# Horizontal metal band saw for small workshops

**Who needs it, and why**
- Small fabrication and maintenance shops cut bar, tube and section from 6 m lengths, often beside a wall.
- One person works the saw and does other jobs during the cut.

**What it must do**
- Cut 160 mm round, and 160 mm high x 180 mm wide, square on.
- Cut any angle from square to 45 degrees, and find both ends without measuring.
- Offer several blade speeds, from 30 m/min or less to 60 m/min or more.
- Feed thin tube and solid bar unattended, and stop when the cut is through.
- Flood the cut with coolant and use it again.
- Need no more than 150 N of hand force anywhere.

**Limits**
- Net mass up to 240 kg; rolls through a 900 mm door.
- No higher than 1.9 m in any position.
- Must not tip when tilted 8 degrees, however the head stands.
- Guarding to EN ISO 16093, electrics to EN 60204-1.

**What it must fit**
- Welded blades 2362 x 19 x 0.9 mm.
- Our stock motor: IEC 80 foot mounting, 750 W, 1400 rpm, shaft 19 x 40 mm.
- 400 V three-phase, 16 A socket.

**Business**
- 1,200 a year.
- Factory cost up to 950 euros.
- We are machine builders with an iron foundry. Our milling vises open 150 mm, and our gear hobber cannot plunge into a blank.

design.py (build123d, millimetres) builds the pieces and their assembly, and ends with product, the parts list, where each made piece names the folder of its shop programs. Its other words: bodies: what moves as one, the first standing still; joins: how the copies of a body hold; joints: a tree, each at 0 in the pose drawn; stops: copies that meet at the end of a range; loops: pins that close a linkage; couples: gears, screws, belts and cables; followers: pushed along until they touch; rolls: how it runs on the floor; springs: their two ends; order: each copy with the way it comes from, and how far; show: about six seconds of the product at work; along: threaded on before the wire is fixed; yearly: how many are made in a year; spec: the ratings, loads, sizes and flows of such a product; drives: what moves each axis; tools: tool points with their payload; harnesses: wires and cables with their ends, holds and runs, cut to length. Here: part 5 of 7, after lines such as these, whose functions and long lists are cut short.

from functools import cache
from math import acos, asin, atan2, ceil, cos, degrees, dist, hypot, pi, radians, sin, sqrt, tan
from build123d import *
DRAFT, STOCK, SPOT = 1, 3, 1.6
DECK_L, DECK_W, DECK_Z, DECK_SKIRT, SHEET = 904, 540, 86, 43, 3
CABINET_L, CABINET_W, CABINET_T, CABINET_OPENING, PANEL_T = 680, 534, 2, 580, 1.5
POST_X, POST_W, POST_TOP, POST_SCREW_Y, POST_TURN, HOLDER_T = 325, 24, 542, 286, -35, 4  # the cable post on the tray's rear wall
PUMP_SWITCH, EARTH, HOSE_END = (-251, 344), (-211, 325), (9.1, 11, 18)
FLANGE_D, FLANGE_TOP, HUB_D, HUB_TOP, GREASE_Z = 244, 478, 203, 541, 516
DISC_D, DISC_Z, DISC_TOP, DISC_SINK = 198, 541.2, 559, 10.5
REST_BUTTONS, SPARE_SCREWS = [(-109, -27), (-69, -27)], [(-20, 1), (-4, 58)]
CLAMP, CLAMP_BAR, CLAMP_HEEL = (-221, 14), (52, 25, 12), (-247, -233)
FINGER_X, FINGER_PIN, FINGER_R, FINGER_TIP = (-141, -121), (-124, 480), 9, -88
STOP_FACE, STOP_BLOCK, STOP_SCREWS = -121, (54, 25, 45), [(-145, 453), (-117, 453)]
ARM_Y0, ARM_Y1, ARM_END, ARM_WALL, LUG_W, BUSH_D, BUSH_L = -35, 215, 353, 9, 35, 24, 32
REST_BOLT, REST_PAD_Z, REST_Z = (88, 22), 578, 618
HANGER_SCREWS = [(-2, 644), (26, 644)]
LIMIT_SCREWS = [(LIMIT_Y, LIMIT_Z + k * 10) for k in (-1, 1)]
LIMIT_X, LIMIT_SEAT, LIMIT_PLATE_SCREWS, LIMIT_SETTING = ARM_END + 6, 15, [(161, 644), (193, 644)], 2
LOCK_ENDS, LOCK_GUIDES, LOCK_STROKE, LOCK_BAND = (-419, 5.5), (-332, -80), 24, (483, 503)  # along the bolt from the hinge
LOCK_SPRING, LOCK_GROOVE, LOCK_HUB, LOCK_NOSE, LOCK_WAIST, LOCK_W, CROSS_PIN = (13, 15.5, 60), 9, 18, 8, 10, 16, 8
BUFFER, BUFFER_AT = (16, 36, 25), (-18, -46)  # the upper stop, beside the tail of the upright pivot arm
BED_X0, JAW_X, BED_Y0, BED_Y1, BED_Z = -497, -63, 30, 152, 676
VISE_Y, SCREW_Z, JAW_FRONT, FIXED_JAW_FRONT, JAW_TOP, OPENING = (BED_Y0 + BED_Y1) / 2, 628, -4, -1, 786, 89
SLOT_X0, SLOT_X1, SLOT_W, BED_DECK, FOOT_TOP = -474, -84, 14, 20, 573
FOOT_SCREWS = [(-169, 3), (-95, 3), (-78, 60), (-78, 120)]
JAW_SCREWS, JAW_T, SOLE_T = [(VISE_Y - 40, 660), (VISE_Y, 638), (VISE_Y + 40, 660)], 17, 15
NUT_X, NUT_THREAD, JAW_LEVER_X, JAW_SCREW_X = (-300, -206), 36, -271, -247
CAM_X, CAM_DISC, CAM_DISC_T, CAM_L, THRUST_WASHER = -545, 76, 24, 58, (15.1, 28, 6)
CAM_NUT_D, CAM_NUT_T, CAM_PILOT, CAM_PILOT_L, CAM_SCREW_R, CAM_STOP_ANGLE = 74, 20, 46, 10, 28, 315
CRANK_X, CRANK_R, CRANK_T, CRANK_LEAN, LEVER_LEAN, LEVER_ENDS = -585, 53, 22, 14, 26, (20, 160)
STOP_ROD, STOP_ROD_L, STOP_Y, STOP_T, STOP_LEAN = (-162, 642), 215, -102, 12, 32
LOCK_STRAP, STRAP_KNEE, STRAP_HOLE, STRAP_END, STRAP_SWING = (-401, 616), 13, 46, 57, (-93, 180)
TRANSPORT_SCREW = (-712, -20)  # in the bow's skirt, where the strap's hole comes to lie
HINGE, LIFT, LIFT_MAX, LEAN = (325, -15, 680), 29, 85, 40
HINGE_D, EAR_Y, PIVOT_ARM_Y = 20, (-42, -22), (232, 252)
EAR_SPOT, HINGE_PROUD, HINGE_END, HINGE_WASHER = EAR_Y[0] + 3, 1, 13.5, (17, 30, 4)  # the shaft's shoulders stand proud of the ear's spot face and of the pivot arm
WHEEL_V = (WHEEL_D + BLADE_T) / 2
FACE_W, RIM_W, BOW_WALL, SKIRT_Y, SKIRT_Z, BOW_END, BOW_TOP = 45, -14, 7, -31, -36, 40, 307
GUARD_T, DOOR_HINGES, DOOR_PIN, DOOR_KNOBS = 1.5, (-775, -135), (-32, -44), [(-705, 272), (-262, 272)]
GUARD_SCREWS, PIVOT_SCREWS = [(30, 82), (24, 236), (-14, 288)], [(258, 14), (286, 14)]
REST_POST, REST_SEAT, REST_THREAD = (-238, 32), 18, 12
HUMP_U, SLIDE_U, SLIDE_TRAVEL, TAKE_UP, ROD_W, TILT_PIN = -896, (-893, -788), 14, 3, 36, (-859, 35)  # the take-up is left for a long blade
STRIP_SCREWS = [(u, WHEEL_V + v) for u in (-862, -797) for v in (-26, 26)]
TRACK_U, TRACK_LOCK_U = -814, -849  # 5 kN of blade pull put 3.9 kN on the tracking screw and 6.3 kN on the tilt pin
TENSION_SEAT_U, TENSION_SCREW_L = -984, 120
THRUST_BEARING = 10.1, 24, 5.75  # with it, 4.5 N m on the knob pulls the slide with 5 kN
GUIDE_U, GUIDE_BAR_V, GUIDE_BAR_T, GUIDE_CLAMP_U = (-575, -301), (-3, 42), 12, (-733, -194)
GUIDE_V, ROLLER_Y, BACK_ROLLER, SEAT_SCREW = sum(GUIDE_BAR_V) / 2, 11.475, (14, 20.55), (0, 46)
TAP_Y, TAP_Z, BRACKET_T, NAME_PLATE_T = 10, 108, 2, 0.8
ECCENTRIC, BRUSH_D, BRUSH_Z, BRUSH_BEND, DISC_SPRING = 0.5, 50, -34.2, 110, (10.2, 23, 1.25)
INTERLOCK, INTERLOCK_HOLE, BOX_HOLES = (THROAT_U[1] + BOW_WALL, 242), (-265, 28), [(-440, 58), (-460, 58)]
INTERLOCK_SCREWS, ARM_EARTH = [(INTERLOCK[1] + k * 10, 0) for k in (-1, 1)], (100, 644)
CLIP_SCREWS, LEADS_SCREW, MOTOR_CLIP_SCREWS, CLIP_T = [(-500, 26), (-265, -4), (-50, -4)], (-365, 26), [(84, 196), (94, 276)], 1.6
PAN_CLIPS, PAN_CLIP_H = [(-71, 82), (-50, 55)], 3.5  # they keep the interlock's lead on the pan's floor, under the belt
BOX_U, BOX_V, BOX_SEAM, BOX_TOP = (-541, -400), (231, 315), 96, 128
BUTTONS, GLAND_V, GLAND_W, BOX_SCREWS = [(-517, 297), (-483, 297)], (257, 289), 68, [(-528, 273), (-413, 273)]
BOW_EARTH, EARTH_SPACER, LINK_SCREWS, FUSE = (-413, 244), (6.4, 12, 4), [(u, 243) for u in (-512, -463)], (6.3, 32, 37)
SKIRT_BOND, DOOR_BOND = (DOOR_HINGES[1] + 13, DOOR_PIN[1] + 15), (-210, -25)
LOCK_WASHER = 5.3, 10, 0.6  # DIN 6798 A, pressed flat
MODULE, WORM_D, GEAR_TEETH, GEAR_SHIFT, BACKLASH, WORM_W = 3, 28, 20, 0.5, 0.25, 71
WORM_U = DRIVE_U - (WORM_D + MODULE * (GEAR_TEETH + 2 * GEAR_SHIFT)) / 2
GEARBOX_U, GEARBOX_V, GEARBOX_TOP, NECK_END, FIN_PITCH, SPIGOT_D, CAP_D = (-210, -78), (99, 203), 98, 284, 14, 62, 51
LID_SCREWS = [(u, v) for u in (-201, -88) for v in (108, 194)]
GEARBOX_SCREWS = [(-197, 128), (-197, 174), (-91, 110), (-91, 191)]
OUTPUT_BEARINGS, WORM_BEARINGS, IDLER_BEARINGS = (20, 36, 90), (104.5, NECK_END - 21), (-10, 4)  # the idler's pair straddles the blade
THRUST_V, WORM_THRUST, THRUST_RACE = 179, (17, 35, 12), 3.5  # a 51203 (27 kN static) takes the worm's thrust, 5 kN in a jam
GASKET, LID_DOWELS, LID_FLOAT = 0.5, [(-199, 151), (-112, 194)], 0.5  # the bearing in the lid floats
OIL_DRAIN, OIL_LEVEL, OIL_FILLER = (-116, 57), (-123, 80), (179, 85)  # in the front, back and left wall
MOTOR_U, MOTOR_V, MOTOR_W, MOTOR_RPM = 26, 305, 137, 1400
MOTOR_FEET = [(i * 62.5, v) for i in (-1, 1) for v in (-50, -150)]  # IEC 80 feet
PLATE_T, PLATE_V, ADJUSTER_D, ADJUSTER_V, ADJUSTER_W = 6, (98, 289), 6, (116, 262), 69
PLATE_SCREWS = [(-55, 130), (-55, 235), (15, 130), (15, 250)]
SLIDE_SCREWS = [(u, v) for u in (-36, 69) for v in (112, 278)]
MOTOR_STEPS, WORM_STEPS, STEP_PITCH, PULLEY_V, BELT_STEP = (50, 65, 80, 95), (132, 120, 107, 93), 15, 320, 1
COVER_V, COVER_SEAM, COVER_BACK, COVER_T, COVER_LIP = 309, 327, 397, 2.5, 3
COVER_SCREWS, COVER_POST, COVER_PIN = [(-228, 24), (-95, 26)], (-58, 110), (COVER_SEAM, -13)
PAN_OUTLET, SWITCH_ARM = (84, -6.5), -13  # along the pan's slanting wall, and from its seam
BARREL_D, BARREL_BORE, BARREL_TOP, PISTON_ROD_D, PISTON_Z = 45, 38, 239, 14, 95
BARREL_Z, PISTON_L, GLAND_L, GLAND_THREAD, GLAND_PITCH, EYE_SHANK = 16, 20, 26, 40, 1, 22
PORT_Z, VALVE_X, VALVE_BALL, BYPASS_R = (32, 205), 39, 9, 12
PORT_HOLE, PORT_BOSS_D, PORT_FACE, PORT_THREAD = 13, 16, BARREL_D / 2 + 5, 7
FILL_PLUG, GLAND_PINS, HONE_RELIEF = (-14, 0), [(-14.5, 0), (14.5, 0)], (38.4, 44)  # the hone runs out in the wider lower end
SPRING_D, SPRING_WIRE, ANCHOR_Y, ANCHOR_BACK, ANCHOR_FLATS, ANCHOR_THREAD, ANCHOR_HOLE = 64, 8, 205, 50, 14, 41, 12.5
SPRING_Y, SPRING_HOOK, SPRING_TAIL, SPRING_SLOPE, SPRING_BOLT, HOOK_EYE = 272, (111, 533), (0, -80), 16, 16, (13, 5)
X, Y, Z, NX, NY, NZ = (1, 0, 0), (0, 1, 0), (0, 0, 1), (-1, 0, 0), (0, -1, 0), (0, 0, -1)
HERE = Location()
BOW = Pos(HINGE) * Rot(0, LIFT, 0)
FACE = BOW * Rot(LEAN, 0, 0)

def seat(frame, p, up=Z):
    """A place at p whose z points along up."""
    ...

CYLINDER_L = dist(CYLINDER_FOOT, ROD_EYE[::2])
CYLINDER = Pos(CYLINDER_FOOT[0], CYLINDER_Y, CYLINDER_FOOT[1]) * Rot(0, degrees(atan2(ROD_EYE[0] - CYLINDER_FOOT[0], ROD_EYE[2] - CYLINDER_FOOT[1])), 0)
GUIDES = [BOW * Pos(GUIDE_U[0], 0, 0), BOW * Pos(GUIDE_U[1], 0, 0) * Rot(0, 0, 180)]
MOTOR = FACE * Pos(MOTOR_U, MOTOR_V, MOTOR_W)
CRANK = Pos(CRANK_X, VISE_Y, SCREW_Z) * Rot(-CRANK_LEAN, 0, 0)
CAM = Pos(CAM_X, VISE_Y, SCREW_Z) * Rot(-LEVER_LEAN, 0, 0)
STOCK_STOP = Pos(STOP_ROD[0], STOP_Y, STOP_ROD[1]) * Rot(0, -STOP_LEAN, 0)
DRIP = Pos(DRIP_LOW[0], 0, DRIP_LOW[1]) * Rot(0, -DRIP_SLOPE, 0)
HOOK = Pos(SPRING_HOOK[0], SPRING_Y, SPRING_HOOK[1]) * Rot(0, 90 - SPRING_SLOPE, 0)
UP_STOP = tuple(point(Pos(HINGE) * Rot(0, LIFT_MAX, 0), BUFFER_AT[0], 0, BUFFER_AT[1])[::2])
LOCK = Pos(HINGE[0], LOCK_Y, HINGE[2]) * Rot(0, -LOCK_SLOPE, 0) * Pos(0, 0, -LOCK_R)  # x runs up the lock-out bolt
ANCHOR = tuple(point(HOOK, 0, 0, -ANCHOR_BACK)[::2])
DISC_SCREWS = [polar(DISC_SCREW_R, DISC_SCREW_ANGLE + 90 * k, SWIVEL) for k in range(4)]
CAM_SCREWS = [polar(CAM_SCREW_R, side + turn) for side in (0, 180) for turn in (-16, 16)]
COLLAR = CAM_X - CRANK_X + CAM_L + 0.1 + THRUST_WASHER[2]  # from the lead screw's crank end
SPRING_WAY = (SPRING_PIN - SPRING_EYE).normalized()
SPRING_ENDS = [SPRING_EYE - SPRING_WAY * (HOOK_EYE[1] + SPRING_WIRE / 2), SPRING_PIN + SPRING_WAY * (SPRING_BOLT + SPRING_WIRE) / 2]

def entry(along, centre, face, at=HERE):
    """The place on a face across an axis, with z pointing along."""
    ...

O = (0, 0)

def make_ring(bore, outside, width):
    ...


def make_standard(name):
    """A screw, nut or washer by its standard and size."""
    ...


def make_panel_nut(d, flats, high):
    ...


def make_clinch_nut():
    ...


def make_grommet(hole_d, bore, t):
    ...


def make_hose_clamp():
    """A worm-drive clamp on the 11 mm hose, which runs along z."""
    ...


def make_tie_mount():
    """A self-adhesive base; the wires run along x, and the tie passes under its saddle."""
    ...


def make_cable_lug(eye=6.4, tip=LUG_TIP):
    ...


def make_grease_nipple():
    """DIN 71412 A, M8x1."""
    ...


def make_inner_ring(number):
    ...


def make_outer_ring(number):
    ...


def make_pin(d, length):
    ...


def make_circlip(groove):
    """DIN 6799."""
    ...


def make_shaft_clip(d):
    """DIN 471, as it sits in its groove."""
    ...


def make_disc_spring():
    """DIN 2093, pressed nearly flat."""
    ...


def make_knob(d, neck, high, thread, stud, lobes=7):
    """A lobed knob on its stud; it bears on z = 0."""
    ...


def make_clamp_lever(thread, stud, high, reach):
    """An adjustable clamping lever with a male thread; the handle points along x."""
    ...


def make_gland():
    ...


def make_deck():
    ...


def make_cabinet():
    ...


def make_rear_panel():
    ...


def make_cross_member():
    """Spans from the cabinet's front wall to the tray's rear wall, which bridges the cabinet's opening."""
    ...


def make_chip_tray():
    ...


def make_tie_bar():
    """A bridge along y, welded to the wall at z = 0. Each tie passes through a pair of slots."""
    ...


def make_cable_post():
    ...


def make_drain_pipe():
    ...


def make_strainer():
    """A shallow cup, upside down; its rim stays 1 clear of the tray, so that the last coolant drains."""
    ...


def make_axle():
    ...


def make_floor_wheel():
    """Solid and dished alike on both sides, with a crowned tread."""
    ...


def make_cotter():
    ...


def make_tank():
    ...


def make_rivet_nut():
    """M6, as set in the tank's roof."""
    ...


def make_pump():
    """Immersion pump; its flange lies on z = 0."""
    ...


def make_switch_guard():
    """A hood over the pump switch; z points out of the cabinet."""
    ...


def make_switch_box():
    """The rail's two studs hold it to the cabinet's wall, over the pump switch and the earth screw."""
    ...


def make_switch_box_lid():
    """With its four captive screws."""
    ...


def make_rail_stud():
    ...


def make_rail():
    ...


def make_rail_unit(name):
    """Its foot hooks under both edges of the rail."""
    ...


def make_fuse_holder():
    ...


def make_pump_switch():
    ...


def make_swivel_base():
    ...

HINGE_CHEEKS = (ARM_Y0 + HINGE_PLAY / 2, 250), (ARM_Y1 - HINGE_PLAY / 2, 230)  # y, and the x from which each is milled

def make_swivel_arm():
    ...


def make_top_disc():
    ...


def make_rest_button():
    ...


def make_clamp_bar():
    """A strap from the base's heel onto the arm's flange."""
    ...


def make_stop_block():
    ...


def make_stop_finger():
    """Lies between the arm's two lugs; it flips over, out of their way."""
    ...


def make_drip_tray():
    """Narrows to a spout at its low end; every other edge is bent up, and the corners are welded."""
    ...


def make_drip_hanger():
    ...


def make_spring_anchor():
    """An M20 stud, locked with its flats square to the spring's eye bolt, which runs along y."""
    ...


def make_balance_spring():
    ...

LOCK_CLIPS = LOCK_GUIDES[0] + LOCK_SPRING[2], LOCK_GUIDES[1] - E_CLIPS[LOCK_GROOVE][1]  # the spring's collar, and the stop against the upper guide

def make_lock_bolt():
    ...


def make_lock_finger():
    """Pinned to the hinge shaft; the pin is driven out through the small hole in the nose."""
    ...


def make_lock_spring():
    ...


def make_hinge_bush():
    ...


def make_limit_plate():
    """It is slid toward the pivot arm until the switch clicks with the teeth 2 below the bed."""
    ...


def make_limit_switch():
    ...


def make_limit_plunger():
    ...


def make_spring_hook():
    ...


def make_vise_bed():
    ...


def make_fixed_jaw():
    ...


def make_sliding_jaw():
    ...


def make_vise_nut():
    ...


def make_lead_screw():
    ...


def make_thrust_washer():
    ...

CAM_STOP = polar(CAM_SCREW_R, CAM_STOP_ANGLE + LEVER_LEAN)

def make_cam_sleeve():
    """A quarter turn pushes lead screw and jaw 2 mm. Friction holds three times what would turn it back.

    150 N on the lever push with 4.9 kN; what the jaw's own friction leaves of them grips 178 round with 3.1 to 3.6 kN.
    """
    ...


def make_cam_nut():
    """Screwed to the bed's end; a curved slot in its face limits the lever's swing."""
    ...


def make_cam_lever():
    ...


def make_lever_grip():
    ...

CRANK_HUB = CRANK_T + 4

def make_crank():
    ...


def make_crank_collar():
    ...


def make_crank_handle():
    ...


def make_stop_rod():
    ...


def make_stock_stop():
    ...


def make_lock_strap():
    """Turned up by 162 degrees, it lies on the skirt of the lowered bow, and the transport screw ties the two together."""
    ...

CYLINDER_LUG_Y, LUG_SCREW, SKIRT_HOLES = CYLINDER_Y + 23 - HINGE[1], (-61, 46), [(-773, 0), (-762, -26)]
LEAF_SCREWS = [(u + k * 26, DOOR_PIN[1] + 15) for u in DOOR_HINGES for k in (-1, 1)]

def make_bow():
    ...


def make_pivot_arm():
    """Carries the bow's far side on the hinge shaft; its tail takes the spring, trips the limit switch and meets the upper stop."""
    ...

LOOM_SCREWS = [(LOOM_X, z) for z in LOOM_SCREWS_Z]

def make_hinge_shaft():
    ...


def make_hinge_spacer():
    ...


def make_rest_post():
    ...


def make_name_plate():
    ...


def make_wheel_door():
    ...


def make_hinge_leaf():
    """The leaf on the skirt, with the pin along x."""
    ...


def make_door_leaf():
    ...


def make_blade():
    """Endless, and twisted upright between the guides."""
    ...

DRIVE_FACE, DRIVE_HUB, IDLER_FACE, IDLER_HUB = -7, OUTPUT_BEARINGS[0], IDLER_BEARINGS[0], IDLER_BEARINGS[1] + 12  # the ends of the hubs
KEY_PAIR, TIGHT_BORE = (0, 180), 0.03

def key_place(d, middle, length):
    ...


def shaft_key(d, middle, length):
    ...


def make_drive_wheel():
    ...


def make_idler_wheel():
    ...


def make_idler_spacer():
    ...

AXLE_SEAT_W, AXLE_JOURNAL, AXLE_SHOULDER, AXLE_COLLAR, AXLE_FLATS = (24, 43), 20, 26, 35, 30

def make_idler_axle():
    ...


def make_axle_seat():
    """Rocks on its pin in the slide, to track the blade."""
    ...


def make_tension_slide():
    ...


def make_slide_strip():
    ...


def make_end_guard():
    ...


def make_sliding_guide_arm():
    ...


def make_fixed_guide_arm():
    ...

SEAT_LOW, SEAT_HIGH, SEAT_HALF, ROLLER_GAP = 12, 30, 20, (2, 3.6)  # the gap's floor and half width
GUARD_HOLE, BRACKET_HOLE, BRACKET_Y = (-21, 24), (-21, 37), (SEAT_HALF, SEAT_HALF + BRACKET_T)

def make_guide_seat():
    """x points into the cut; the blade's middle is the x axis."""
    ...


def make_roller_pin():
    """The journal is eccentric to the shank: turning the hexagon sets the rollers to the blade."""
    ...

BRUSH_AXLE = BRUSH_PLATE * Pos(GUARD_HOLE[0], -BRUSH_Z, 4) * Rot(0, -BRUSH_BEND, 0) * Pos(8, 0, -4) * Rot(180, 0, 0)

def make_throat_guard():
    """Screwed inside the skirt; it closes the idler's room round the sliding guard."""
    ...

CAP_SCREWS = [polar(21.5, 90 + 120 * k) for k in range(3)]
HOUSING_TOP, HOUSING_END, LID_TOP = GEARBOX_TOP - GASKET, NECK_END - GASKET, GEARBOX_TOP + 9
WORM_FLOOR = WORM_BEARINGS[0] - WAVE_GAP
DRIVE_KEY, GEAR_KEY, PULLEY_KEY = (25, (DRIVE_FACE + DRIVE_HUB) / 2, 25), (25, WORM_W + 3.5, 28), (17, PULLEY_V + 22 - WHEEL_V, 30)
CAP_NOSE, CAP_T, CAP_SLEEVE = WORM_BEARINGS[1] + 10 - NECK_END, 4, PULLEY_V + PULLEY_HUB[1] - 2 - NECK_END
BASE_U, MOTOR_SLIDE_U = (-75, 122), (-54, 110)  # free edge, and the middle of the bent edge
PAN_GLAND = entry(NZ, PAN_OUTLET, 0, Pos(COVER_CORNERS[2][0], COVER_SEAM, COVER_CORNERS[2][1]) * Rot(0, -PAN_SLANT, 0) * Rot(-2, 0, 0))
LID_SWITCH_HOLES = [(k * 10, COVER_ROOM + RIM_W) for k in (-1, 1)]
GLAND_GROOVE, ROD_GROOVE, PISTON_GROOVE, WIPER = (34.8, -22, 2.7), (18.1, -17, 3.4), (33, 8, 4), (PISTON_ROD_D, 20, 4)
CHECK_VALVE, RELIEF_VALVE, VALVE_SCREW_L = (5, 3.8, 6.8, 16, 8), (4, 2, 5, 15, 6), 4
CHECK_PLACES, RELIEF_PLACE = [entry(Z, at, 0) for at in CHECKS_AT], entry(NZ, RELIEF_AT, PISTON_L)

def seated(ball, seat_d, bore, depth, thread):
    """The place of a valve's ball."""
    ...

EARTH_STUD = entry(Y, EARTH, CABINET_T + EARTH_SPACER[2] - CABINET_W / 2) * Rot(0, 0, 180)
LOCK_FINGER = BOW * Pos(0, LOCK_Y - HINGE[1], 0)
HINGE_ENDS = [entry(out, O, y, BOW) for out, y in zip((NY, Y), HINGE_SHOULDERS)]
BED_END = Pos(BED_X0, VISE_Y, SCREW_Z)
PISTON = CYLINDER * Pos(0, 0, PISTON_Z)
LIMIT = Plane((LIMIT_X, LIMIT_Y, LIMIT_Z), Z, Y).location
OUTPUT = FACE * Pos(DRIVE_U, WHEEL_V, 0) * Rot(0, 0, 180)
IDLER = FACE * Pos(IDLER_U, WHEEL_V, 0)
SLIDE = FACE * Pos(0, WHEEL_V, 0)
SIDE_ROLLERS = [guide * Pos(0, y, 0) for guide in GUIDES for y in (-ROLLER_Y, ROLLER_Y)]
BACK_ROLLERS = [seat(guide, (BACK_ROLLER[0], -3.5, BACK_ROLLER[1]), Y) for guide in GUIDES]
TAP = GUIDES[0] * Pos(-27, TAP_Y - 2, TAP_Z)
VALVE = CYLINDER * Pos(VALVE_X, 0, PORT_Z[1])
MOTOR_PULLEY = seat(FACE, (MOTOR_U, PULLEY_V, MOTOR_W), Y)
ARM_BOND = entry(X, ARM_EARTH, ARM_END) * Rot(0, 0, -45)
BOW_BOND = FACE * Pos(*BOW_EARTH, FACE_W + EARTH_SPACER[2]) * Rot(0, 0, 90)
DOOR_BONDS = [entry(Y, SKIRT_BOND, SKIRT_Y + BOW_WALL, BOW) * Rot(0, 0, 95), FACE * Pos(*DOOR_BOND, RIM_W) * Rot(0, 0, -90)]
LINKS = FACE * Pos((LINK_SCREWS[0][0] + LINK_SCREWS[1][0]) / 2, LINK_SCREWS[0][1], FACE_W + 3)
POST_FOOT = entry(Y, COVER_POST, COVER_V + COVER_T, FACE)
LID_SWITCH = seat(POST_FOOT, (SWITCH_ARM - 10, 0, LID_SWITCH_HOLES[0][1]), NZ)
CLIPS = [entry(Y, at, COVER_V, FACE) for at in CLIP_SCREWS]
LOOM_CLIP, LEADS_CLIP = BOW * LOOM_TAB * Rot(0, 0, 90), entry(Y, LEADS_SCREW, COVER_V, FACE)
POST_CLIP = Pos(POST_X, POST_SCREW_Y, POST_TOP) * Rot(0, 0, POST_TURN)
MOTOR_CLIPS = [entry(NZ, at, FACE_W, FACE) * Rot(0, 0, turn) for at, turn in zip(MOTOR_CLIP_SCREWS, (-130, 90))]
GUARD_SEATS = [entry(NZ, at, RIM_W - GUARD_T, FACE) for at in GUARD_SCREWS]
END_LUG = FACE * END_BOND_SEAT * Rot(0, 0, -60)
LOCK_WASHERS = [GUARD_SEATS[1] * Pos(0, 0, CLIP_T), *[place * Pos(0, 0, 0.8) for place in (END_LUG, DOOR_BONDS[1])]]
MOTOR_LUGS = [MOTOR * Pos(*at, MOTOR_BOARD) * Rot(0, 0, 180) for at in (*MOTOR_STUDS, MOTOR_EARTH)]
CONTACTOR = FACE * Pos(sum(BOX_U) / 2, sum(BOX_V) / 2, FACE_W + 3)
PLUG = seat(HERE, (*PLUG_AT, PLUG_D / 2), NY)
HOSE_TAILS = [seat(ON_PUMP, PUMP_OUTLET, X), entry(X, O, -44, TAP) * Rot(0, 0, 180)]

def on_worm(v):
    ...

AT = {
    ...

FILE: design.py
    "Disc screw": [Pos(x, y, DISC_TOP - DISC_SINK) for x, y in DISC_SCREWS],
    "Rest button": [Pos(x, y, DISC_TOP) for x, y in REST_BUTTONS],
    "Spare screw": [Pos(x, y, DISC_TOP + 33) for x, y in SPARE_SCREWS],
    "Stop block": [HERE],
    "Stop block screw": [seat(HERE, (x, STOP_FACE - 12, z), NY) for x, z in STOP_SCREWS],
    "Stop finger": [HERE],
    "Finger pin": [seat(HERE, (FINGER_X[0] - 15, *FINGER_PIN), X)],
    "Clamp bar": [Pos(*CLAMP, FLANGE_TOP)],
    "Clamp washer": [Pos(*CLAMP, FLANGE_TOP + CLAMP_BAR[2])],
    "Swivel lever": [Pos(*CLAMP, FLANGE_TOP + CLAMP_BAR[2] + 2.5) * Rot(0, 0, 176)],
    "Rest bolt": [Pos(*REST_BOLT, REST_Z - 7.5)],
    "Rest nut": [Pos(*REST_BOLT, REST_PAD_Z)],
    "Drip tray": [DRIP],
    "Drip hanger": [HERE],
    "Hanger screw": [seat(HERE, (ARM_END + SHEET, y, z), X) for y, z in HANGER_SCREWS],
    "Upper stop pin": [entry(Y, UP_STOP, ARM_Y1 - 33)],

    "Stop buffer": [entry(Y, UP_STOP, HINGE_CHEEKS[1][0])],
    "Lock-out bolt": [entry(X, O, 0, LOCK)],
    "Lock-out clip": [entry(X, O, at, LOCK) * Rot(0, 0, 90) for at in LOCK_CLIPS],
    "Lock-out spring": [entry(X, O, LOCK_GUIDES[0], LOCK)],
    "Lock-out finger": [LOCK_FINGER],
    "Lock-out pin": [entry(X, O, 0.5 - LOCK_HUB, LOCK_FINGER)],
    "Limit plate": [HERE],
    "Limit plate washer": [entry(X, at, LIMIT_X) for at in LIMIT_PLATE_SCREWS],
    "Limit plate screw": [entry(X, at, LIMIT_X + 1.6) for at in LIMIT_PLATE_SCREWS],
    "Limit switch": [LIMIT],
    "Limit plunger": [LIMIT * Pos(0, 8)],
    "Limit switch screw": [entry(X, at, LIMIT_X + LIMIT_SEAT) for at in LIMIT_SCREWS],
    "Spring anchor": [seat(HOOK, (0, 0, -ANCHOR_BACK), Y)],
    "Anchor nut": [entry(Y, ANCHOR, ANCHOR_Y)],
    "Spring hook": [HOOK],
    "Hook nut": [entry(side, O, side[2] * ANCHOR_FLATS / 2 - ANCHOR_BACK, HOOK) for side in (Z, NZ)],
    "Balance spring": [Plane(SPRING_ENDS[0], SPRING_WAY.cross(Vector(Y)), SPRING_WAY).location],
    # Vise
    "Vise bed": [HERE],
    "Foot screw": [Pos(x, y, FOOT_TOP) for x, y in FOOT_SCREWS],
    "Fixed jaw": [Pos(JAW_X, 0, 0)],
    "Fixed jaw screw": [seat(HERE, (JAW_X + JAW_T, y, z), X) for y, z in JAW_SCREWS],
    "Sliding jaw": [Pos(JAW_X - OPENING, 0, BED_Z)],
    "Vise nut": [Pos(0, VISE_Y, SCREW_Z)],
    "Jaw screw": [Pos(JAW_SCREW_X, VISE_Y, BED_Z + SOLE_T / 2)],
    "Jaw lever": [Pos(JAW_LEVER_X, VISE_Y, BED_Z + SOLE_T) * Rot(0, 0, 58)],
    "Lead screw": [seat(CRANK, (0, 0, 0), X)],
    "Thrust washer": [seat(CRANK, (COLLAR, 0, 0), NX)],
    "Crank": [CRANK],
    "Crank collar": [seat(CRANK, (CRANK_HUB, 0, 0), X)],
    "Crank pin": [seat(CRANK, (CRANK_T / 2, -15, 0), Y)],
    "Crank handle": [seat(CRANK, (SPOT, 0, CRANK_R), NX)],
    "Cam nut": [BED_END],
    "Cam nut screw": [entry(NX, at, 7 - CAM_NUT_T, BED_END) for at in CAM_SCREWS],
    "Cam sleeve": [CAM],
    "Cam stop screw": [entry(NX, CAM_STOP, 0, CAM)],
    "Cam lever": [CAM * Pos(CAM_DISC_T / 2, 0, 0)],
    "Lever grip": [CAM * Pos(CAM_DISC_T / 2, 0, LEVER_ENDS[1] - 22)],
    "Stop rod": [seat(HERE, (STOP_ROD[0], BED_Y0, STOP_ROD[1]), NY)],
    "Stock stop": [STOCK_STOP],
    "Stop knob": [seat(STOCK_STOP, (0, 6, -20), NZ)],
    "Lock strap": [Pos(LOCK_STRAP[0], BED_Y0, LOCK_STRAP[1])],
    "Strap screw": [seat(HERE, (LOCK_STRAP[0], BED_Y0 - SHEET, LOCK_STRAP[1]), NY)],
    "Transport screw": [entry(NY, TRANSPORT_SCREW, SKIRT_Y, BOW)],
    # Bow, hinge and guards
    "Bow": [FACE],
    "Pivot arm": [BOW],
    "Pivot arm screw": [seat(FACE, (BOW_END + 14, v, w), X) for v, w in PIVOT_SCREWS],
    "Hinge shaft": HINGE_ENDS[:1],
    "Hinge spacer": [seat(BOW, (0, EAR_Y[1], 0), Y), seat(BOW, (0, PIVOT_ARM_Y[0], 0), NY)],
    "Hinge washer": HINGE_ENDS,
    "Hinge nut": [end * Pos(0, 0, HINGE_WASHER[2]) for end in HINGE_ENDS],
    "Hinge pin": [seat(BOW, (-23, sum(PIVOT_ARM_Y) / 2, 0), X)],
    "Spring bolt": [seat(BOW, (SPRING_TAIL[0], PIVOT_ARM_Y[1] + 41, SPRING_TAIL[1]), Y)],
    "Spring bolt nut": [seat(BOW, (SPRING_TAIL[0], PIVOT_ARM_Y[1], SPRING_TAIL[1]), Y)],
    "Lug screw": [entry(NY, LUG_SCREW, EAR_Y[0], BOW)],
    "Rest post": [seat(BOW, (*REST_POST, REST_SEAT), NZ)],
    "Name plate": [FACE],
    "End guard": [FACE],
    "End guard screw": [GUARD_SEATS[0], LOCK_WASHERS[0] * Pos(0, 0, LOCK_WASHER[2]), GUARD_SEATS[2]],
    "Limit clip": [GUARD_SEATS[1] * Rot(0, 0, 90)],
    "Throat guard": [BOW],
    "Throat guard screw": [entry(Y, at, SKIRT_Y + BOW_WALL + GUARD_T, BOW) for at in SKIRT_HOLES],
    "Wheel door": [FACE],
    "Hinge leaf": [BOW * Pos(u, *DOOR_PIN) for u in DOOR_HINGES],
    "Door leaf": [BOW * Pos(u, *DOOR_PIN) * Rot(LEAN, 0, 0) for u in DOOR_HINGES],
    "Leaf screw": [entry(NY, at, SKIRT_Y - 2, BOW) for at in LEAF_SCREWS],
    "Door knob": [seat(FACE, (u, v, RIM_W - GUARD_T), NZ) for u, v in DOOR_KNOBS],
    # Band wheels and tension
    "Blade": [FACE],
    "Drive wheel": [OUTPUT],
    "Drive wheel key": [OUTPUT * Rot(0, 0, turn) * key_place(*DRIVE_KEY) for turn in KEY_PAIR],
    "Drive wheel circlip": [entry(NZ, O, DRIVE_FACE, OUTPUT)],
    "Idler wheel": [IDLER],
    "Idler bearing outer": [IDLER * Pos(0, 0, w) for w in IDLER_BEARINGS],
    "Idler bearing inner": [IDLER * Pos(0, 0, w) for w in IDLER_BEARINGS],
    "Idler spacer": [IDLER * Pos(0, 0, IDLER_FACE + 12)],
    "Idler axle": [IDLER],
    "Idler circlip": [entry(NZ, O, IDLER_FACE, IDLER)],
    "Axle seat": [SLIDE],
    "Tilt pin": [seat(SLIDE, (TILT_PIN[0], -14, TILT_PIN[1]), Y)],
    "Tension slide": [SLIDE],
    "Tracking screw": [SLIDE * Pos(TRACK_U, 0, FACE_W + 14)],
    "Tracking lock screw": [SLIDE * Pos(TRACK_LOCK_U, 0, FACE_W + 12)],
    "Slide strip": [SLIDE * Pos((STRIP_SCREWS[0][0] + STRIP_SCREWS[2][0]) / 2, 0, FACE_W) * Rot(0, 0, turn) * Pos(0, 26) for turn in (0, 180)],
    "Disc spring": [entry(NX, (0, ROD_W), TENSION_SEAT_U - k * DISC_SPRING[2], SLIDE) for k in range(2)],
    "Strip screw": [FACE * Pos(u, v, FACE_W + 10) for u, v in STRIP_SCREWS],
    "Tension bearing": [seat(SLIDE, (TENSION_SEAT_U - 2.75, 0, ROD_W), NX)],
    "Tension knob": [seat(SLIDE, (TENSION_SEAT_U - 2.75 - THRUST_BEARING[2], 0, ROD_W), NX)],
    "Tension lock nut": [seat(SLIDE, (u, 0, ROD_W), X) for u in (-969.8, -964.8)],
    # Blade guides
    "Sliding guide arm": [FACE],
    "Guide knob": [FACE * Pos(GUIDE_CLAMP_U[0], GUIDE_V, FACE_W + GUIDE_BAR_T)],
    "Fixed guide arm": [FACE],
    "Guide bolt": [FACE * Pos(GUIDE_CLAMP_U[1], GUIDE_V, FACE_W + GUIDE_BAR_T + 2)],
    "Guide washer": [FACE * Pos(GUIDE_CLAMP_U[1], GUIDE_V, FACE_W + GUIDE_BAR_T)],
    "Guide seat": GUIDES,
    "Seat screw": [seat(guide, (-15, *SEAT_SCREW), X) for guide in GUIDES],
    "Roller pin": [place * Pos(-ECCENTRIC, 0) for place in SIDE_ROLLERS],
    "Roller clip": [place * Pos(0, 0, -7.22) for place in SIDE_ROLLERS],
    "Roller nut": [place * Pos(-ECCENTRIC, 0, SEAT_HIGH) for place in SIDE_ROLLERS],
    "Side bearing inner": [place * Pos(0, 0, z) for place in SIDE_ROLLERS for z in (-6.5, 0.5)],
    "Side bearing outer": [place * Pos(0, 0, z) for place in SIDE_ROLLERS for z in (-6.5, 0.5)],
    "Back bearing inner": BACK_ROLLERS,
    "Back bearing outer": BACK_ROLLERS,
    "Back pin": [place * Pos(0, 0, -16.5) for place in BACK_ROLLERS],
    "Blade guard": GUIDES[:1],
    "Fixed blade guard": GUIDES[1:],
    "Brush bracket": GUIDES[1:],
    "Brush": [GUIDES[1] * BRUSH_AXLE * Pos(0, 0, 5.5)],
    "Brush screw": [GUIDES[1] * BRUSH_AXLE * Pos(0, 0, 13.8)],
    "Brush nut": [GUIDES[1] * BRUSH_AXLE, entry(NZ, O, -2, GUIDES[1] * BRUSH_AXLE)],
    "Brush bracket screw": [entry(NY, GUARD_HOLE, -SEAT_HALF - 2, GUIDES[1])],
    "Blade guard screw": [entry(NY, GUARD_HOLE, -SEAT_HALF - GUARD_T, GUIDES[0]), entry(Y, GUARD_HOLE, SEAT_HALF + 2, GUIDES[1])],
    "Tap bracket": GUIDES[:1],
    "Tap bracket screw": [entry(Y, BRACKET_HOLE, SEAT_HALF + 2, GUIDES[0])],
    "Coolant tap": [TAP],
    "Tap hose clamp": HOSE_TAILS[1:],
    "Tap lever": [TAP * Pos(-13, 0, 13.1)],
    "Nozzle elbow": [TAP * Pos(2, 0, 0)],
    "Nozzle": [TAP * Pos(17, 0, -10)],
    # Gearbox
    "Gear housing": [FACE],
    "Gearbox screw": [seat(FACE, (u, v, FACE_W - BOW_WALL), NZ) for u, v in GEARBOX_SCREWS],
    "Gear lid": [FACE],
    "Lid gasket": [FACE * Pos(0, 0, HOUSING_TOP)],
    "Lid dowel": [FACE * Pos(u, v, HOUSING_TOP - 7) for u, v in LID_DOWELS],
    "Breather": [entry(NX, OIL_FILLER, GEARBOX_U[0] + SPOT, FACE)],
    "Level plug": [entry(Y, OIL_LEVEL, GEARBOX_V[1] - SPOT, FACE)],
    "Drain plug": [entry(NY, OIL_DRAIN, GEARBOX_V[0] + SPOT, FACE)],
    "Gear lid screw": [FACE * Pos(u, v, LID_TOP - SPOT) for u, v in LID_SCREWS],
    "Output shaft": [OUTPUT],
    "Output bearing inner": [OUTPUT * Pos(0, 0, w) for w in OUTPUT_BEARINGS],
    "Output bearing outer": [OUTPUT * Pos(0, 0, w) for w in OUTPUT_BEARINGS],
    "Output seal": [entry(NZ, O, 56, OUTPUT)],
    "Output spacer": [OUTPUT * Pos(0, 0, OUTPUT_BEARINGS[0] + 12)],
    "Worm wheel": [OUTPUT * Pos(0, 0, WORM_W)],
    "Worm wheel key": [OUTPUT * Rot(0, 0, turn) * key_place(*GEAR_KEY) for turn in KEY_PAIR],
    "Worm shaft": [on_worm(WHEEL_V)],
    "Worm bearing inner": [on_worm(v) for v in WORM_BEARINGS],
    "Worm bearing outer": [on_worm(v) for v in WORM_BEARINGS],
    "Wave washer": [on_worm(WORM_FLOOR)],
    "Worm seal": [on_worm(NECK_END - 7)],
    "Worm thrust bearing inner": [on_worm(THRUST_V)],
    "Worm thrust bearing outer": [on_worm(THRUST_V + WORM_THRUST[2] - THRUST_RACE)],
    "Worm spacer": [on_worm(THRUST_V + WORM_THRUST[2])],
    "Worm cap": [on_worm(NECK_END) * Rot(0, 0, 180)],
    "Cap gasket": [on_worm(HOUSING_END) * Rot(0, 0, 180)],
    "Worm cap screw": [seat(FACE, (WORM_U + u, NECK_END + CAP_T, WORM_W + w), Y) for u, w in CAP_SCREWS],
    # Motor and belt
    "Motor base": [FACE],
    "Motor base screw": [FACE * Pos(u, v, FACE_W + PLATE_T) for u, v in PLATE_SCREWS],
    "Motor slide": [FACE],
    "Motor slide washer": [FACE * Pos(u, v, FACE_W + 2 * PLATE_T) for u, v in SLIDE_SCREWS],
    "Motor slide screw": [FACE * Pos(u, v, FACE_W + 2 * PLATE_T + 1.6) for u, v in SLIDE_SCREWS],
    "Adjuster": [seat(FACE, (BASE_U[1] + 18, v, ADJUSTER_W), X) for v in ADJUSTER_V],
    "Adjuster nut": [seat(FACE, (BASE_U[1] + PLATE_T / 2, v, ADJUSTER_W), X) for v in ADJUSTER_V],
    "Motor": [MOTOR],
    "Motor board": [MOTOR],
    "Motor lid": [MOTOR],
    "Motor lug": MOTOR_LUGS,
    "Motor lug nut": [place * Pos(0, 0, 0.8) for place in MOTOR_LUGS[:3]],
    "Motor earth screw": [MOTOR_LUGS[3] * Pos(0, 0, 0.8)],
    "Motor clip": MOTOR_CLIPS,
    "Pan clip": [entry(Y, at, COVER_V + COVER_T, FACE) * Rot(0, 0, turn) for at, turn in zip(PAN_CLIPS, (60, 55))],
    "Motor shaft": [seat(MOTOR, (0, 0, 0), Y)],
    "Motor stud": [MOTOR * Pos(u, v, -80 - PLATE_T) for u, v in MOTOR_FEET],
    "Motor nut": [MOTOR * Pos(u, v, -70) * Rot(0, 0, 90) for u, v in MOTOR_FEET],
    "Motor pulley": [MOTOR_PULLEY],
    "Motor pulley screw": [seat(MOTOR_PULLEY, (0, -17.5, -6), NY)],
    "Worm pulley": [on_worm(PULLEY_V)],
    "Worm pulley key": [on_worm(WHEEL_V) * key_place(*PULLEY_KEY)],
    "Worm pulley screw": [seat(on_worm(PULLEY_V), (0, -16.5, -6), NY)],
    "Belt": [on_worm(PULLEY_V + (BELT_STEP + 0.5) * STEP_PITCH) * Rot(0, 0, -degrees(atan2(MOTOR_W - WORM_W, MOTOR_U - WORM_U)))],
    "Belt pan": [FACE],
    "Belt pan washer": [seat(FACE, (u, COVER_V + COVER_T, w), Y) for u, w in COVER_SCREWS],
    "Belt pan screw": [seat(FACE, (u, COVER_V + COVER_T + 1.6, w), Y) for u, w in COVER_SCREWS],
    "Belt lid": [FACE],
    "Lid pin": [seat(FACE, (-205, *COVER_PIN), X)],
    "Cover post": [POST_FOOT * Pos(0, 0, BRACKET_T)],
    "Cover post washer": [entry(NY, COVER_POST, COVER_V - PLATE_T, FACE)],
    "Cover post screw": [entry(NY, COVER_POST, COVER_V - PLATE_T - 1.6, FACE)],
    "Lid knob": [seat(FACE, (COVER_POST[0], COVER_BACK, COVER_POST[1]), Y)],
    "Switch bracket": [POST_FOOT],
    "Lid switch": [LID_SWITCH],
    "Lid plunger": [LID_SWITCH * Pos(5, 0)],
    "Interlock screw": [entry(NX, at, SWITCH_ARM - 10, POST_FOOT) for at in LID_SWITCH_HOLES],
    "Interlock nut": [entry(X, at, SWITCH_ARM + BRACKET_T, POST_FOOT) for at in LID_SWITCH_HOLES],
    # Starter
    "Starter box": [FACE],
    "Starter lid": [FACE],
    "Contactor": [CONTACTOR],
    "Door switch": [FACE * Pos(*INTERLOCK)],
    "Door plunger": [FACE * Pos(*INTERLOCK) * Pos(5, 0)],
    "Lead gland": [*[entry(Y, at, BOX_V[1] - 1, FACE) for at in BOX_HOLES], entry(Y, INTERLOCK_HOLE, COVER_V, FACE), FACE * PAN_GLAND],
    "Lead gland nut": [entry(NZ, O, -COVER_T, FACE * PAN_GLAND)],
    "Bonding lug": [ARM_BOND],
    "Earth block": [BOW_BOND],
    "Earth spacer": [place * Pos(0, 0, -EARTH_SPACER[2]) for place in (BOW_BOND, EARTH_STUD)],
    "Bow earth screw": [BOW_BOND * Pos(0, 0, 0.8)],
    "Door bond lug": DOOR_BONDS,
    "End bond lug": [END_LUG],
    "End bond screw": [LOCK_WASHERS[1] * Pos(0, 0, LOCK_WASHER[2])],
    "Lock washer": LOCK_WASHERS,
    "Skirt bond screw": [DOOR_BONDS[0] * Pos(0, 0, 0.8)],
    "Door bond screw": [entry(NZ, DOOR_BOND, RIM_W - GUARD_T, FACE)],
    "Door bond nut": [LOCK_WASHERS[2] * Pos(0, 0, LOCK_WASHER[2])],
    "Terminal strip": [LINKS],
    "Holder screw": [FACE * Pos(*at, FACE_W + 7) for at in LINK_SCREWS],
    "Bonding screw": [ARM_BOND * Pos(0, 0, 0.8)],
    "Door switch screw": [entry(X, at, INTERLOCK[0] + 10, FACE) for at in INTERLOCK_SCREWS],
    "Button body": [FACE * Pos(u, v, BOX_TOP) for u, v in BUTTONS],
    "Start button": [FACE * Pos(*BUTTONS[0], BOX_TOP)],
    "Stop button": [FACE * Pos(*BUTTONS[1], BOX_TOP)],
    "Starter screw": [FACE * Pos(u, v, FACE_W + 3) for u, v in BOX_SCREWS],
    "Gland": [seat(FACE, (u, v, GLAND_W), out) for u, out in ((BOX_U[0] + 1, NX), (BOX_U[1] - 1, X)) for v in GLAND_V],
    "Cable clip": CLIPS[1:],
    "Loom clip": [CLIPS[0], LOOM_CLIP],
    "Lead clip": [LEADS_CLIP],
    "Loom bracket": [BOW],
    "Loom bracket screw": [entry(Y, at, PIVOT_ARM_Y[1] + HOLDER_T, BOW) for at in LOOM_SCREWS],
    "Clip screw": [place * Pos(0, 0, CLIP_T) for place in (*CLIPS, LEADS_CLIP)],
    "Short clip screw": [place * Pos(0, 0, CLIP_T) for place in (LOOM_CLIP, POST_CLIP, *MOTOR_CLIPS)],
    "Mains plug": [PLUG],
    # Downfeed cylinder
    "Barrel": [CYLINDER],
    "Barrel foot": [CYLINDER],
    "Port boss": [seat(CYLINDER, (0, 0, z), X) for z in PORT_Z],
    "Cylinder gland": [CYLINDER * Pos(0, 0, BARREL_TOP)],
    "Fill plug": [entry(NZ, FILL_PLUG, -7.5, CYLINDER)],
    "Plug seal": [entry(Z, FILL_PLUG, -7.5, CYLINDER)],
    "Gland seal": [CYLINDER * Pos(0, 0, BARREL_TOP + GLAND_GROOVE[1] + GLAND_GROOVE[2] / 2)],
    "Rod seal": [CYLINDER * Pos(0, 0, BARREL_TOP + ROD_GROOVE[1] + ROD_GROOVE[2] / 2)],
    "Wiper": [CYLINDER * Pos(0, 0, BARREL_TOP - WIPER[2])],
    "Foam sleeve": [entry(NZ, O, BARREL_TOP - GLAND_L, CYLINDER)],
    "Piston": [PISTON],
    "Piston seal": [CYLINDER * Pos(0, 0, PISTON_Z + PISTON_L / 2)],
    "Piston nut": [entry(NZ, O, PISTON_Z, CYLINDER) * Rot(0, 0, 30)],
    "Check ball": [PISTON * place * seated(*CHECK_VALVE) for place in CHECK_PLACES],
    "Check spring": [PISTON * place * Pos(0, 0, VALVE_SCREW_L) for place in CHECK_PLACES],
    "Check screw": [PISTON * place for place in CHECK_PLACES],
    "Relief ball": [PISTON * RELIEF_PLACE * seated(*RELIEF_VALVE)],
    "Relief spring": [PISTON * RELIEF_PLACE * Pos(0, 0, VALVE_SCREW_L)],
    "Relief screw": [PISTON * RELIEF_PLACE],
    "Piston rod": [CYLINDER],
    "Rod eye": [CYLINDER * Pos(0, 0, CYLINDER_L)],
    "Eye spacer": [seat(CYLINDER, (0, 23, CYLINDER_L), NY)],
    "Eye screw": [seat(CYLINDER, (0, -7, CYLINDER_L), NY)],
    "Foot pivot screw": [seat(CYLINDER, (0, -20, 0), NY)],
    "Needle valve": [VALVE],
    "Needle": [VALVE],
    "Shutoff valve": [VALVE * Pos(0, 0, -22)],
    "Shutoff lever": [seat(VALVE, (20.1, 0, -34), X) * Rot(0, 0, 20)],
    "Port union": [seat(CYLINDER, (PORT_FACE, 0, PORT_Z[0]), X)],
    "Bypass tube": [CYLINDER],
}


def copies(name, piece=None):
    """A piece at each of its places; screws, nuts and washers are made from their names."""
    return [place * (piece or make_standard(FASTENERS[name])) for place in AT[name]]


# Hexagon heads are class 8.8, socket heads 12.9. Screws, studs and posts on the bow and cylinder that aren't settings get thread locker, pipe threads sealant.
FASTENERS = {
    "Strainer screw": "ISO7045 M6x20", "Panel screw": "ISO7045 M5x10", "Axle washer": "ISO7089 M12", "Pump screw": "ISO7045 M6x16", "Earth screw": "ISO4762 M6x16",
    "Earth nut": "ISO4032 M6", "Base screw": "ISO4017 M10x25", "Disc screw": "ISO4762 M10x25", "Spare screw": "ISO4762 M10x50", "Stop block screw": "ISO4762 M8x25",
    "Clamp washer": "ISO7089 M12", "Rest bolt": "ISO4017 M12x55", "Rest nut": "ISO4032 M12", "Hanger screw": "ISO4017 M6x12", "Limit switch screw": "ISO4762 M4x20",
    "Hook nut": "ISO4032 M12", "Foot screw": "ISO4762 M10x30", "Fixed jaw screw": "ISO4762 M8x35", "Jaw screw": "ISO4762 M8x25", "Strap screw": "ISO4017 M6x12",
    "Pivot arm screw": "ISO4762 M10x30", "Hinge nut": "ISO4035 M16", "Spring bolt": "ISO4017 M16x60", "Spring bolt nut": "ISO4035 M16",
    "Lug screw": "ISO4762 M8x12", "End guard screw": "ISO7045 M5x10", "Leaf screw": "ISO7045 M5x8",
    "Tracking screw": "ISO4017 M8x16", "Tracking lock screw": "ISO4017 M8x30", "Strip screw": "ISO4017 M6x16",
    "Tension lock nut": "ISO4035 M10", "Guide bolt": "ISO4017 M10x30", "Guide washer": "ISO7089 M10", "Seat screw": "ISO4762 M8x30", "Roller nut": "ISO4032 M8",
    "Blade guard screw": "ISO7045 M5x10", "Tap bracket screw": "ISO7045 M5x10", "Gearbox screw": "ISO4762 M8x20", "Gear lid screw": "ISO4762 M6x20",
    "Worm cap screw": "ISO4762 M4x12", "Motor base screw": "ISO10642 M8x20", "Motor slide screw": "ISO4017 M6x16", "Adjuster": "ISO4017 M6x35",
    "Adjuster nut": "ISO4032 M6", "Motor pulley screw": "ISO4026 M6x8", "Worm pulley screw": "ISO4026 M6x8",
    "Belt pan washer": "ISO7089 M6", "Belt pan screw": "ISO7045 M6x12", "Cover post screw": "ISO4017 M6x20", "Starter screw": "ISO7045 M5x12",
    "Anchor nut": "ISO4035 M20", "Cam nut screw": "ISO4762 M6x25", "Cam stop screw": "ISO4017 M8x35", "Transport screw": "ISO4762 M6x10", "Piston nut": "ISO7040 M10",
    "Fill plug": "ISO4762 M6x10", "Strainer nut": "ISO4032 M6", "Motor slide washer": "ISO7089 M6", "Bonding screw": "ISO7045 M6x8", "Bow earth screw": "ISO7045 M6x12",
    "Door switch screw": "ISO4762 M4x16", "Brush bracket screw": "ISO7045 M5x10", "Brush nut": "ISO4032 M6", "Brush screw": "ISO4017 M6x25",
    "Throat guard screw": "ISO7045 M5x8", "Interlock screw": "ISO4762 M4x16", "Interlock nut": "ISO4032 M4", "Clip screw": "ISO7045 M5x10",
    "Limit plate washer": "ISO7089 M6", "Limit plate screw": "ISO4017 M6x16", "Holder screw": "ISO7045 M4x10", "Door bond screw": "ISO7045 M5x8", "Door bond nut": "ISO4032 M5",
    "Skirt bond screw": "ISO7045 M5x6", "Rail nut": "ISO4032 M5", "Short clip screw": "ISO7045 M5x6", "Loom bracket screw": "ISO7045 M5x12", "End bond screw": "ISO7045 M5x8",
    "Motor lug nut": "ISO4032 M4", "Motor earth screw": "ISO7045 M4x8",
}

if __name__ == "__main__":
    assembly = Compound(children=[
        *copies("Deck", make_deck()),  # Deck
        *copies("Cabinet", make_cabinet()),  # Cabinet
        *copies("Cross member", make_cross_member()),  # Cross member
        *copies("Chip tray", make_chip_tray()),  # Chip tray

        *copies("Drain pipe", make_drain_pipe()),  # Drain pipe
        *copies("Strainer", make_strainer()),  # Strainer
        *copies("Strainer spacer", make_ring(6.6, 12, 8)),  # Strainer spacer
        *copies("Strainer screw"),  # Strainer screw
        *copies("Strainer nut"),  # Strainer nut
        *copies("Rear panel", make_rear_panel()),  # Rear panel
        *copies("Panel screw"),  # Panel screw
        *copies("Grommet", make_grommet(20, 11, PANEL_T)),  # Grommet
        *copies("Tray grommet", make_grommet(22, 7, SHEET)),  # Tray grommet
        *copies("Tray gland", make_gland()),  # Tray gland
        *copies("Clinch nut", make_clinch_nut()),  # Clinch nut
        *copies("Axle", make_axle()),  # Axle
        *copies("Floor wheel", make_floor_wheel()),  # Floor wheel
        *copies("Axle washer"),  # Axle washer
        *copies("Cotter", make_cotter()),  # Cotter
        *copies("Tank", make_tank()),  # Tank
        *copies("Tank insert", make_rivet_nut()),  # Tank insert
        *copies("Pump", make_pump()),  # Pump
        *copies("Pump screw"),  # Pump screw
        *copies("Pump gland", make_gland()),  # Pump gland
        *copies("Pump hose clamp", make_hose_clamp()),  # Pump hose clamp
        *copies("Hose end", make_ring(*HOSE_END)),  # Hose end
        *copies("Cabinet gland", make_gland()),  # Cabinet gland
        *copies("Gland nut", make_panel_nut(16, 22, 5)),  # Gland nut
        *copies("Tie bar", make_tie_bar()),  # Tie bar
        *copies("Cable post", make_cable_post()),  # Cable post
        *copies("Tie mount", make_tie_mount()),  # Tie mount
        *copies("Pump switch", make_pump_switch()),  # Pump switch
        *copies("Switch box", make_switch_box()),  # Switch box
        *copies("Switch box lid", make_switch_box_lid()),  # Switch box lid
        *copies("Switch box gland", make_gland()),  # Switch box gland
        *copies("Rail", make_rail()),  # Rail
        *copies("Rail stud", make_rail_stud()),  # Rail stud
        *copies("Rail nut"),  # Rail nut
        *copies("End stop", make_rail_unit("End stop")),  # End stop
        *copies("Transformer", make_rail_unit("Transformer")),  # Transformer
        *copies("Pump contactor", make_rail_unit("Pump contactor")),  # Pump contactor
        *copies("Pump breaker", make_rail_unit("Pump breaker")),  # Pump breaker
        *copies("Line terminal", make_rail_unit("Line terminal")),  # Line terminal
        *copies("Earth terminal", make_rail_unit("Earth terminal")),  # Earth terminal
        *copies("Fuse holder", make_fuse_holder()),  # Fuse holder
        *copies("Fuse", make_pin(*FUSE[:2])),  # Fuse
        *copies("Switch guard", make_switch_guard()),  # Switch guard
        *copies("Switch nut", make_panel_nut(12, 15, 3)),  # Switch nut
        *copies("Earth screw"),  # Earth screw
        *copies("Earth lug", make_cable_lug()),  # Earth lug
        *copies("Earth nut"),  # Earth nut
        *copies("Swivel base", make_swivel_base()),  # Swivel base
        *copies("Base screw"),  # Base screw
        *copies("Swivel arm", make_swivel_arm()),  # Swivel arm
        *copies("Grease nipple", make_grease_nipple()),  # Grease nipple
        *copies("Hinge bush", make_hinge_bush()),  # Hinge bush
        *copies("Top disc", make_top_disc()),  # Top disc
        *copies("Disc screw"),  # Disc screw
        *copies("Rest button", make_rest_button()),  # Rest button
        *copies("Spare screw"),  # Spare screw
        *copies("Stop block", make_stop_block()),  # Stop block
        *copies("Stop block screw"),  # Stop block screw
        *copies("Stop finger", make_stop_finger()),  # Stop finger
        *copies("Finger pin", make_pin(8, 50)),  # Finger pin
        *copies("Clamp bar", make_clamp_bar()),  # Clamp bar
        *copies("Clamp washer"),  # Clamp washer
        *copies("Swivel lever", make_clamp_lever(12, 45, 42, 64)),  # Swivel lever
        *copies("Rest bolt"),  # Rest bolt
        *copies("Rest nut"),  # Rest nut
        *copies("Drip tray", make_drip_tray()),  # Drip tray
        *copies("Drip hanger", make_drip_hanger()),  # Drip hanger
        *copies("Hanger screw"),  # Hanger screw
        *copies("Upper stop pin", make_pin(BUFFER[0], 60)),  # Upper stop pin
        *copies("Stop buffer", make_ring(BUFFER[0] - 0.3, *BUFFER[1:])),  # Stop buffer
        *copies("Lock-out bolt", make_lock_bolt()),  # Lock-out bolt
        *copies("Lock-out clip", make_circlip(LOCK_GROOVE)),  # Lock-out clip
        *copies("Lock-out spring", make_lock_spring()),  # Lock-out spring
        *copies("Lock-out finger", make_lock_finger()),  # Lock-out finger
        *copies("Lock-out pin", make_pin(CROSS_PIN, 35)),  # Lock-out pin
        *copies("Limit plate", make_limit_plate()),  # Limit plate
        *copies("Limit plate washer"),  # Limit plate washer
        *copies("Limit plate screw"),  # Limit plate screw
        *copies("Limit switch", make_limit_switch()),  # Limit switch
        *copies("Limit plunger", make_limit_plunger()),  # Limit plunger
        *copies("Limit switch screw"),  # Limit switch screw
        *copies("Spring anchor", make_spring_anchor()),  # Spring anchor
        *copies("Anchor nut"),  # Anchor nut
        *copies("Spring hook", make_spring_hook()),  # Spring hook
        *copies("Hook nut"),  # Hook nut
        *copies("Balance spring", make_balance_spring()),  # Balance spring
        *copies("Vise bed", make_vise_bed()),  # Vise bed
        *copies("Foot screw"),  # Foot screw
        *copies("Fixed jaw", make_fixed_jaw()),  # Fixed jaw
        *copies("Fixed jaw screw"),  # Fixed jaw screw
        *copies("Sliding jaw", make_sliding_jaw()),  # Sliding jaw
        *copies("Vise nut", make_vise_nut()),  # Vise nut
        *copies("Jaw screw"),  # Jaw screw
        *copies("Jaw lever", make_clamp_lever(10, 40, 36, 70)),  # Jaw lever
        *copies("Lead screw", make_lead_screw()),  # Lead screw
        *copies("Thrust washer", make_thrust_washer()),  # Thrust washer
        *copies("Crank", make_crank()),  # Crank
        *copies("Crank collar", make_crank_collar()),  # Crank collar
        *copies("Crank pin", make_pin(5, 30)),  # Crank pin
        *copies("Crank handle", make_crank_handle()),  # Crank handle
        *copies("Cam sleeve", make_cam_sleeve()),  # Cam sleeve
        *copies("Cam stop screw"),  # Cam stop screw
        *copies("Cam nut", make_cam_nut()),  # Cam nut
        *copies("Cam nut screw"),  # Cam nut screw
        *copies("Cam lever", make_cam_lever()),  # Cam lever
        *copies("Lever grip", make_lever_grip()),  # Lever grip
        *copies("Stop rod", make_stop_rod()),  # Stop rod
        *copies("Stock stop", make_stock_stop()),  # Stock stop
        *copies("Stop knob", make_knob(22, 4, 12, 6, 14)),  # Stop knob
        *copies("Lock strap", make_lock_strap()),  # Lock strap
        *copies("Strap screw"),  # Strap screw
        *copies("Transport screw"),  # Transport screw
        *copies("Bow", make_bow()),  # Bow
        *copies("Pivot arm", make_pivot_arm()),  # Pivot arm
        *copies("Pivot arm screw"),  # Pivot arm screw
        *copies("Hinge shaft", make_hinge_shaft()),  # Hinge shaft
        *copies("Hinge spacer", make_hinge_spacer()),  # Hinge spacer
        *copies("Hinge washer", make_ring(*HINGE_WASHER)),  # Hinge washer
        *copies("Hinge nut"),  # Hinge nut
        *copies("Hinge pin", make_pin(CROSS_PIN, 50)),  # Hinge pin
        *copies("Spring bolt"),  # Spring bolt
        *copies("Spring bolt nut"),  # Spring bolt nut
        *copies("Lug screw"),  # Lug screw
        *copies("Rest post", make_rest_post()),  # Rest post
        *copies("Name plate", make_name_plate()),  # Name plate
        *copies("End guard", make_end_guard()),  # End guard
        *copies("End guard screw"),  # End guard screw
        *copies("Throat guard", make_throat_guard()),  # Throat guard
        *copies("Throat guard screw"),  # Throat guard screw
        *copies("Wheel door", make_wheel_door()),  # Wheel door
        *copies("Hinge leaf", make_hinge_leaf()),  # Hinge leaf
        *copies("Door leaf", make_door_leaf()),  # Door leaf
        *copies("Leaf screw"),  # Leaf screw
        *copies("Door knob", make_knob(30, 5, 15, 6, 12)),  # Door knob
        *copies("Blade", make_blade()),  # Blade
        *copies("Drive wheel", make_drive_wheel()),  # Drive wheel
        *copies("Drive wheel key", shaft_key(*DRIVE_KEY)),  # Drive wheel key
        *copies("Drive wheel circlip", make_shaft_clip(DRIVE_KEY[0])),  # Drive wheel circlip
        *copies("Idler wheel", make_idler_wheel()),  # Idler wheel
        *copies("Idler bearing outer", make_outer_ring("6004")),  # Idler bearing outer
        *copies("Idler bearing inner", make_inner_ring("6004")),  # Idler bearing inner
        *copies("Idler spacer", make_idler_spacer()),  # Idler spacer
        *copies("Idler axle", make_idler_axle()),  # Idler axle
        *copies("Idler circlip", make_shaft_clip(AXLE_JOURNAL)),  # Idler circlip
        *copies("Axle seat", make_axle_seat()),  # Axle seat
        *copies("Tilt pin", make_pin(6, 28)),  # Tilt pin
        *copies("Tension slide", make_tension_slide()),  # Tension slide
        *copies("Tracking screw"),  # Tracking screw
        *copies("Tracking lock screw"),  # Tracking lock screw
        *copies("Slide strip", make_slide_strip()),  # Slide strip
        *copies("Disc spring", make_disc_spring()),  # Disc spring
        *copies("Strip screw"),  # Strip screw
        *copies("Tension bearing", make_ring(*THRUST_BEARING)),  # Tension bearing
        *copies("Tension knob", make_knob(63, 10, 25, 10, TENSION_SCREW_L)),  # Tension knob
        *copies("Tension lock nut"),  # Tension lock nut
        *copies("Sliding guide arm", make_sliding_guide_arm()),  # Sliding guide arm
        *copies("Guide knob", make_knob(60, 15, 32, 10, 28)),  # Guide knob
        *copies("Fixed guide arm", make_fixed_guide_arm()),  # Fixed guide arm
        *copies("Guide bolt"),  # Guide bolt
        *copies("Guide washer"),  # Guide washer
        *copies("Guide seat", make_guide_seat()),  # Guide seat
        *copies("Seat screw"),  # Seat screw
        *copies("Roller pin", make_roller_pin()),  # Roller pin
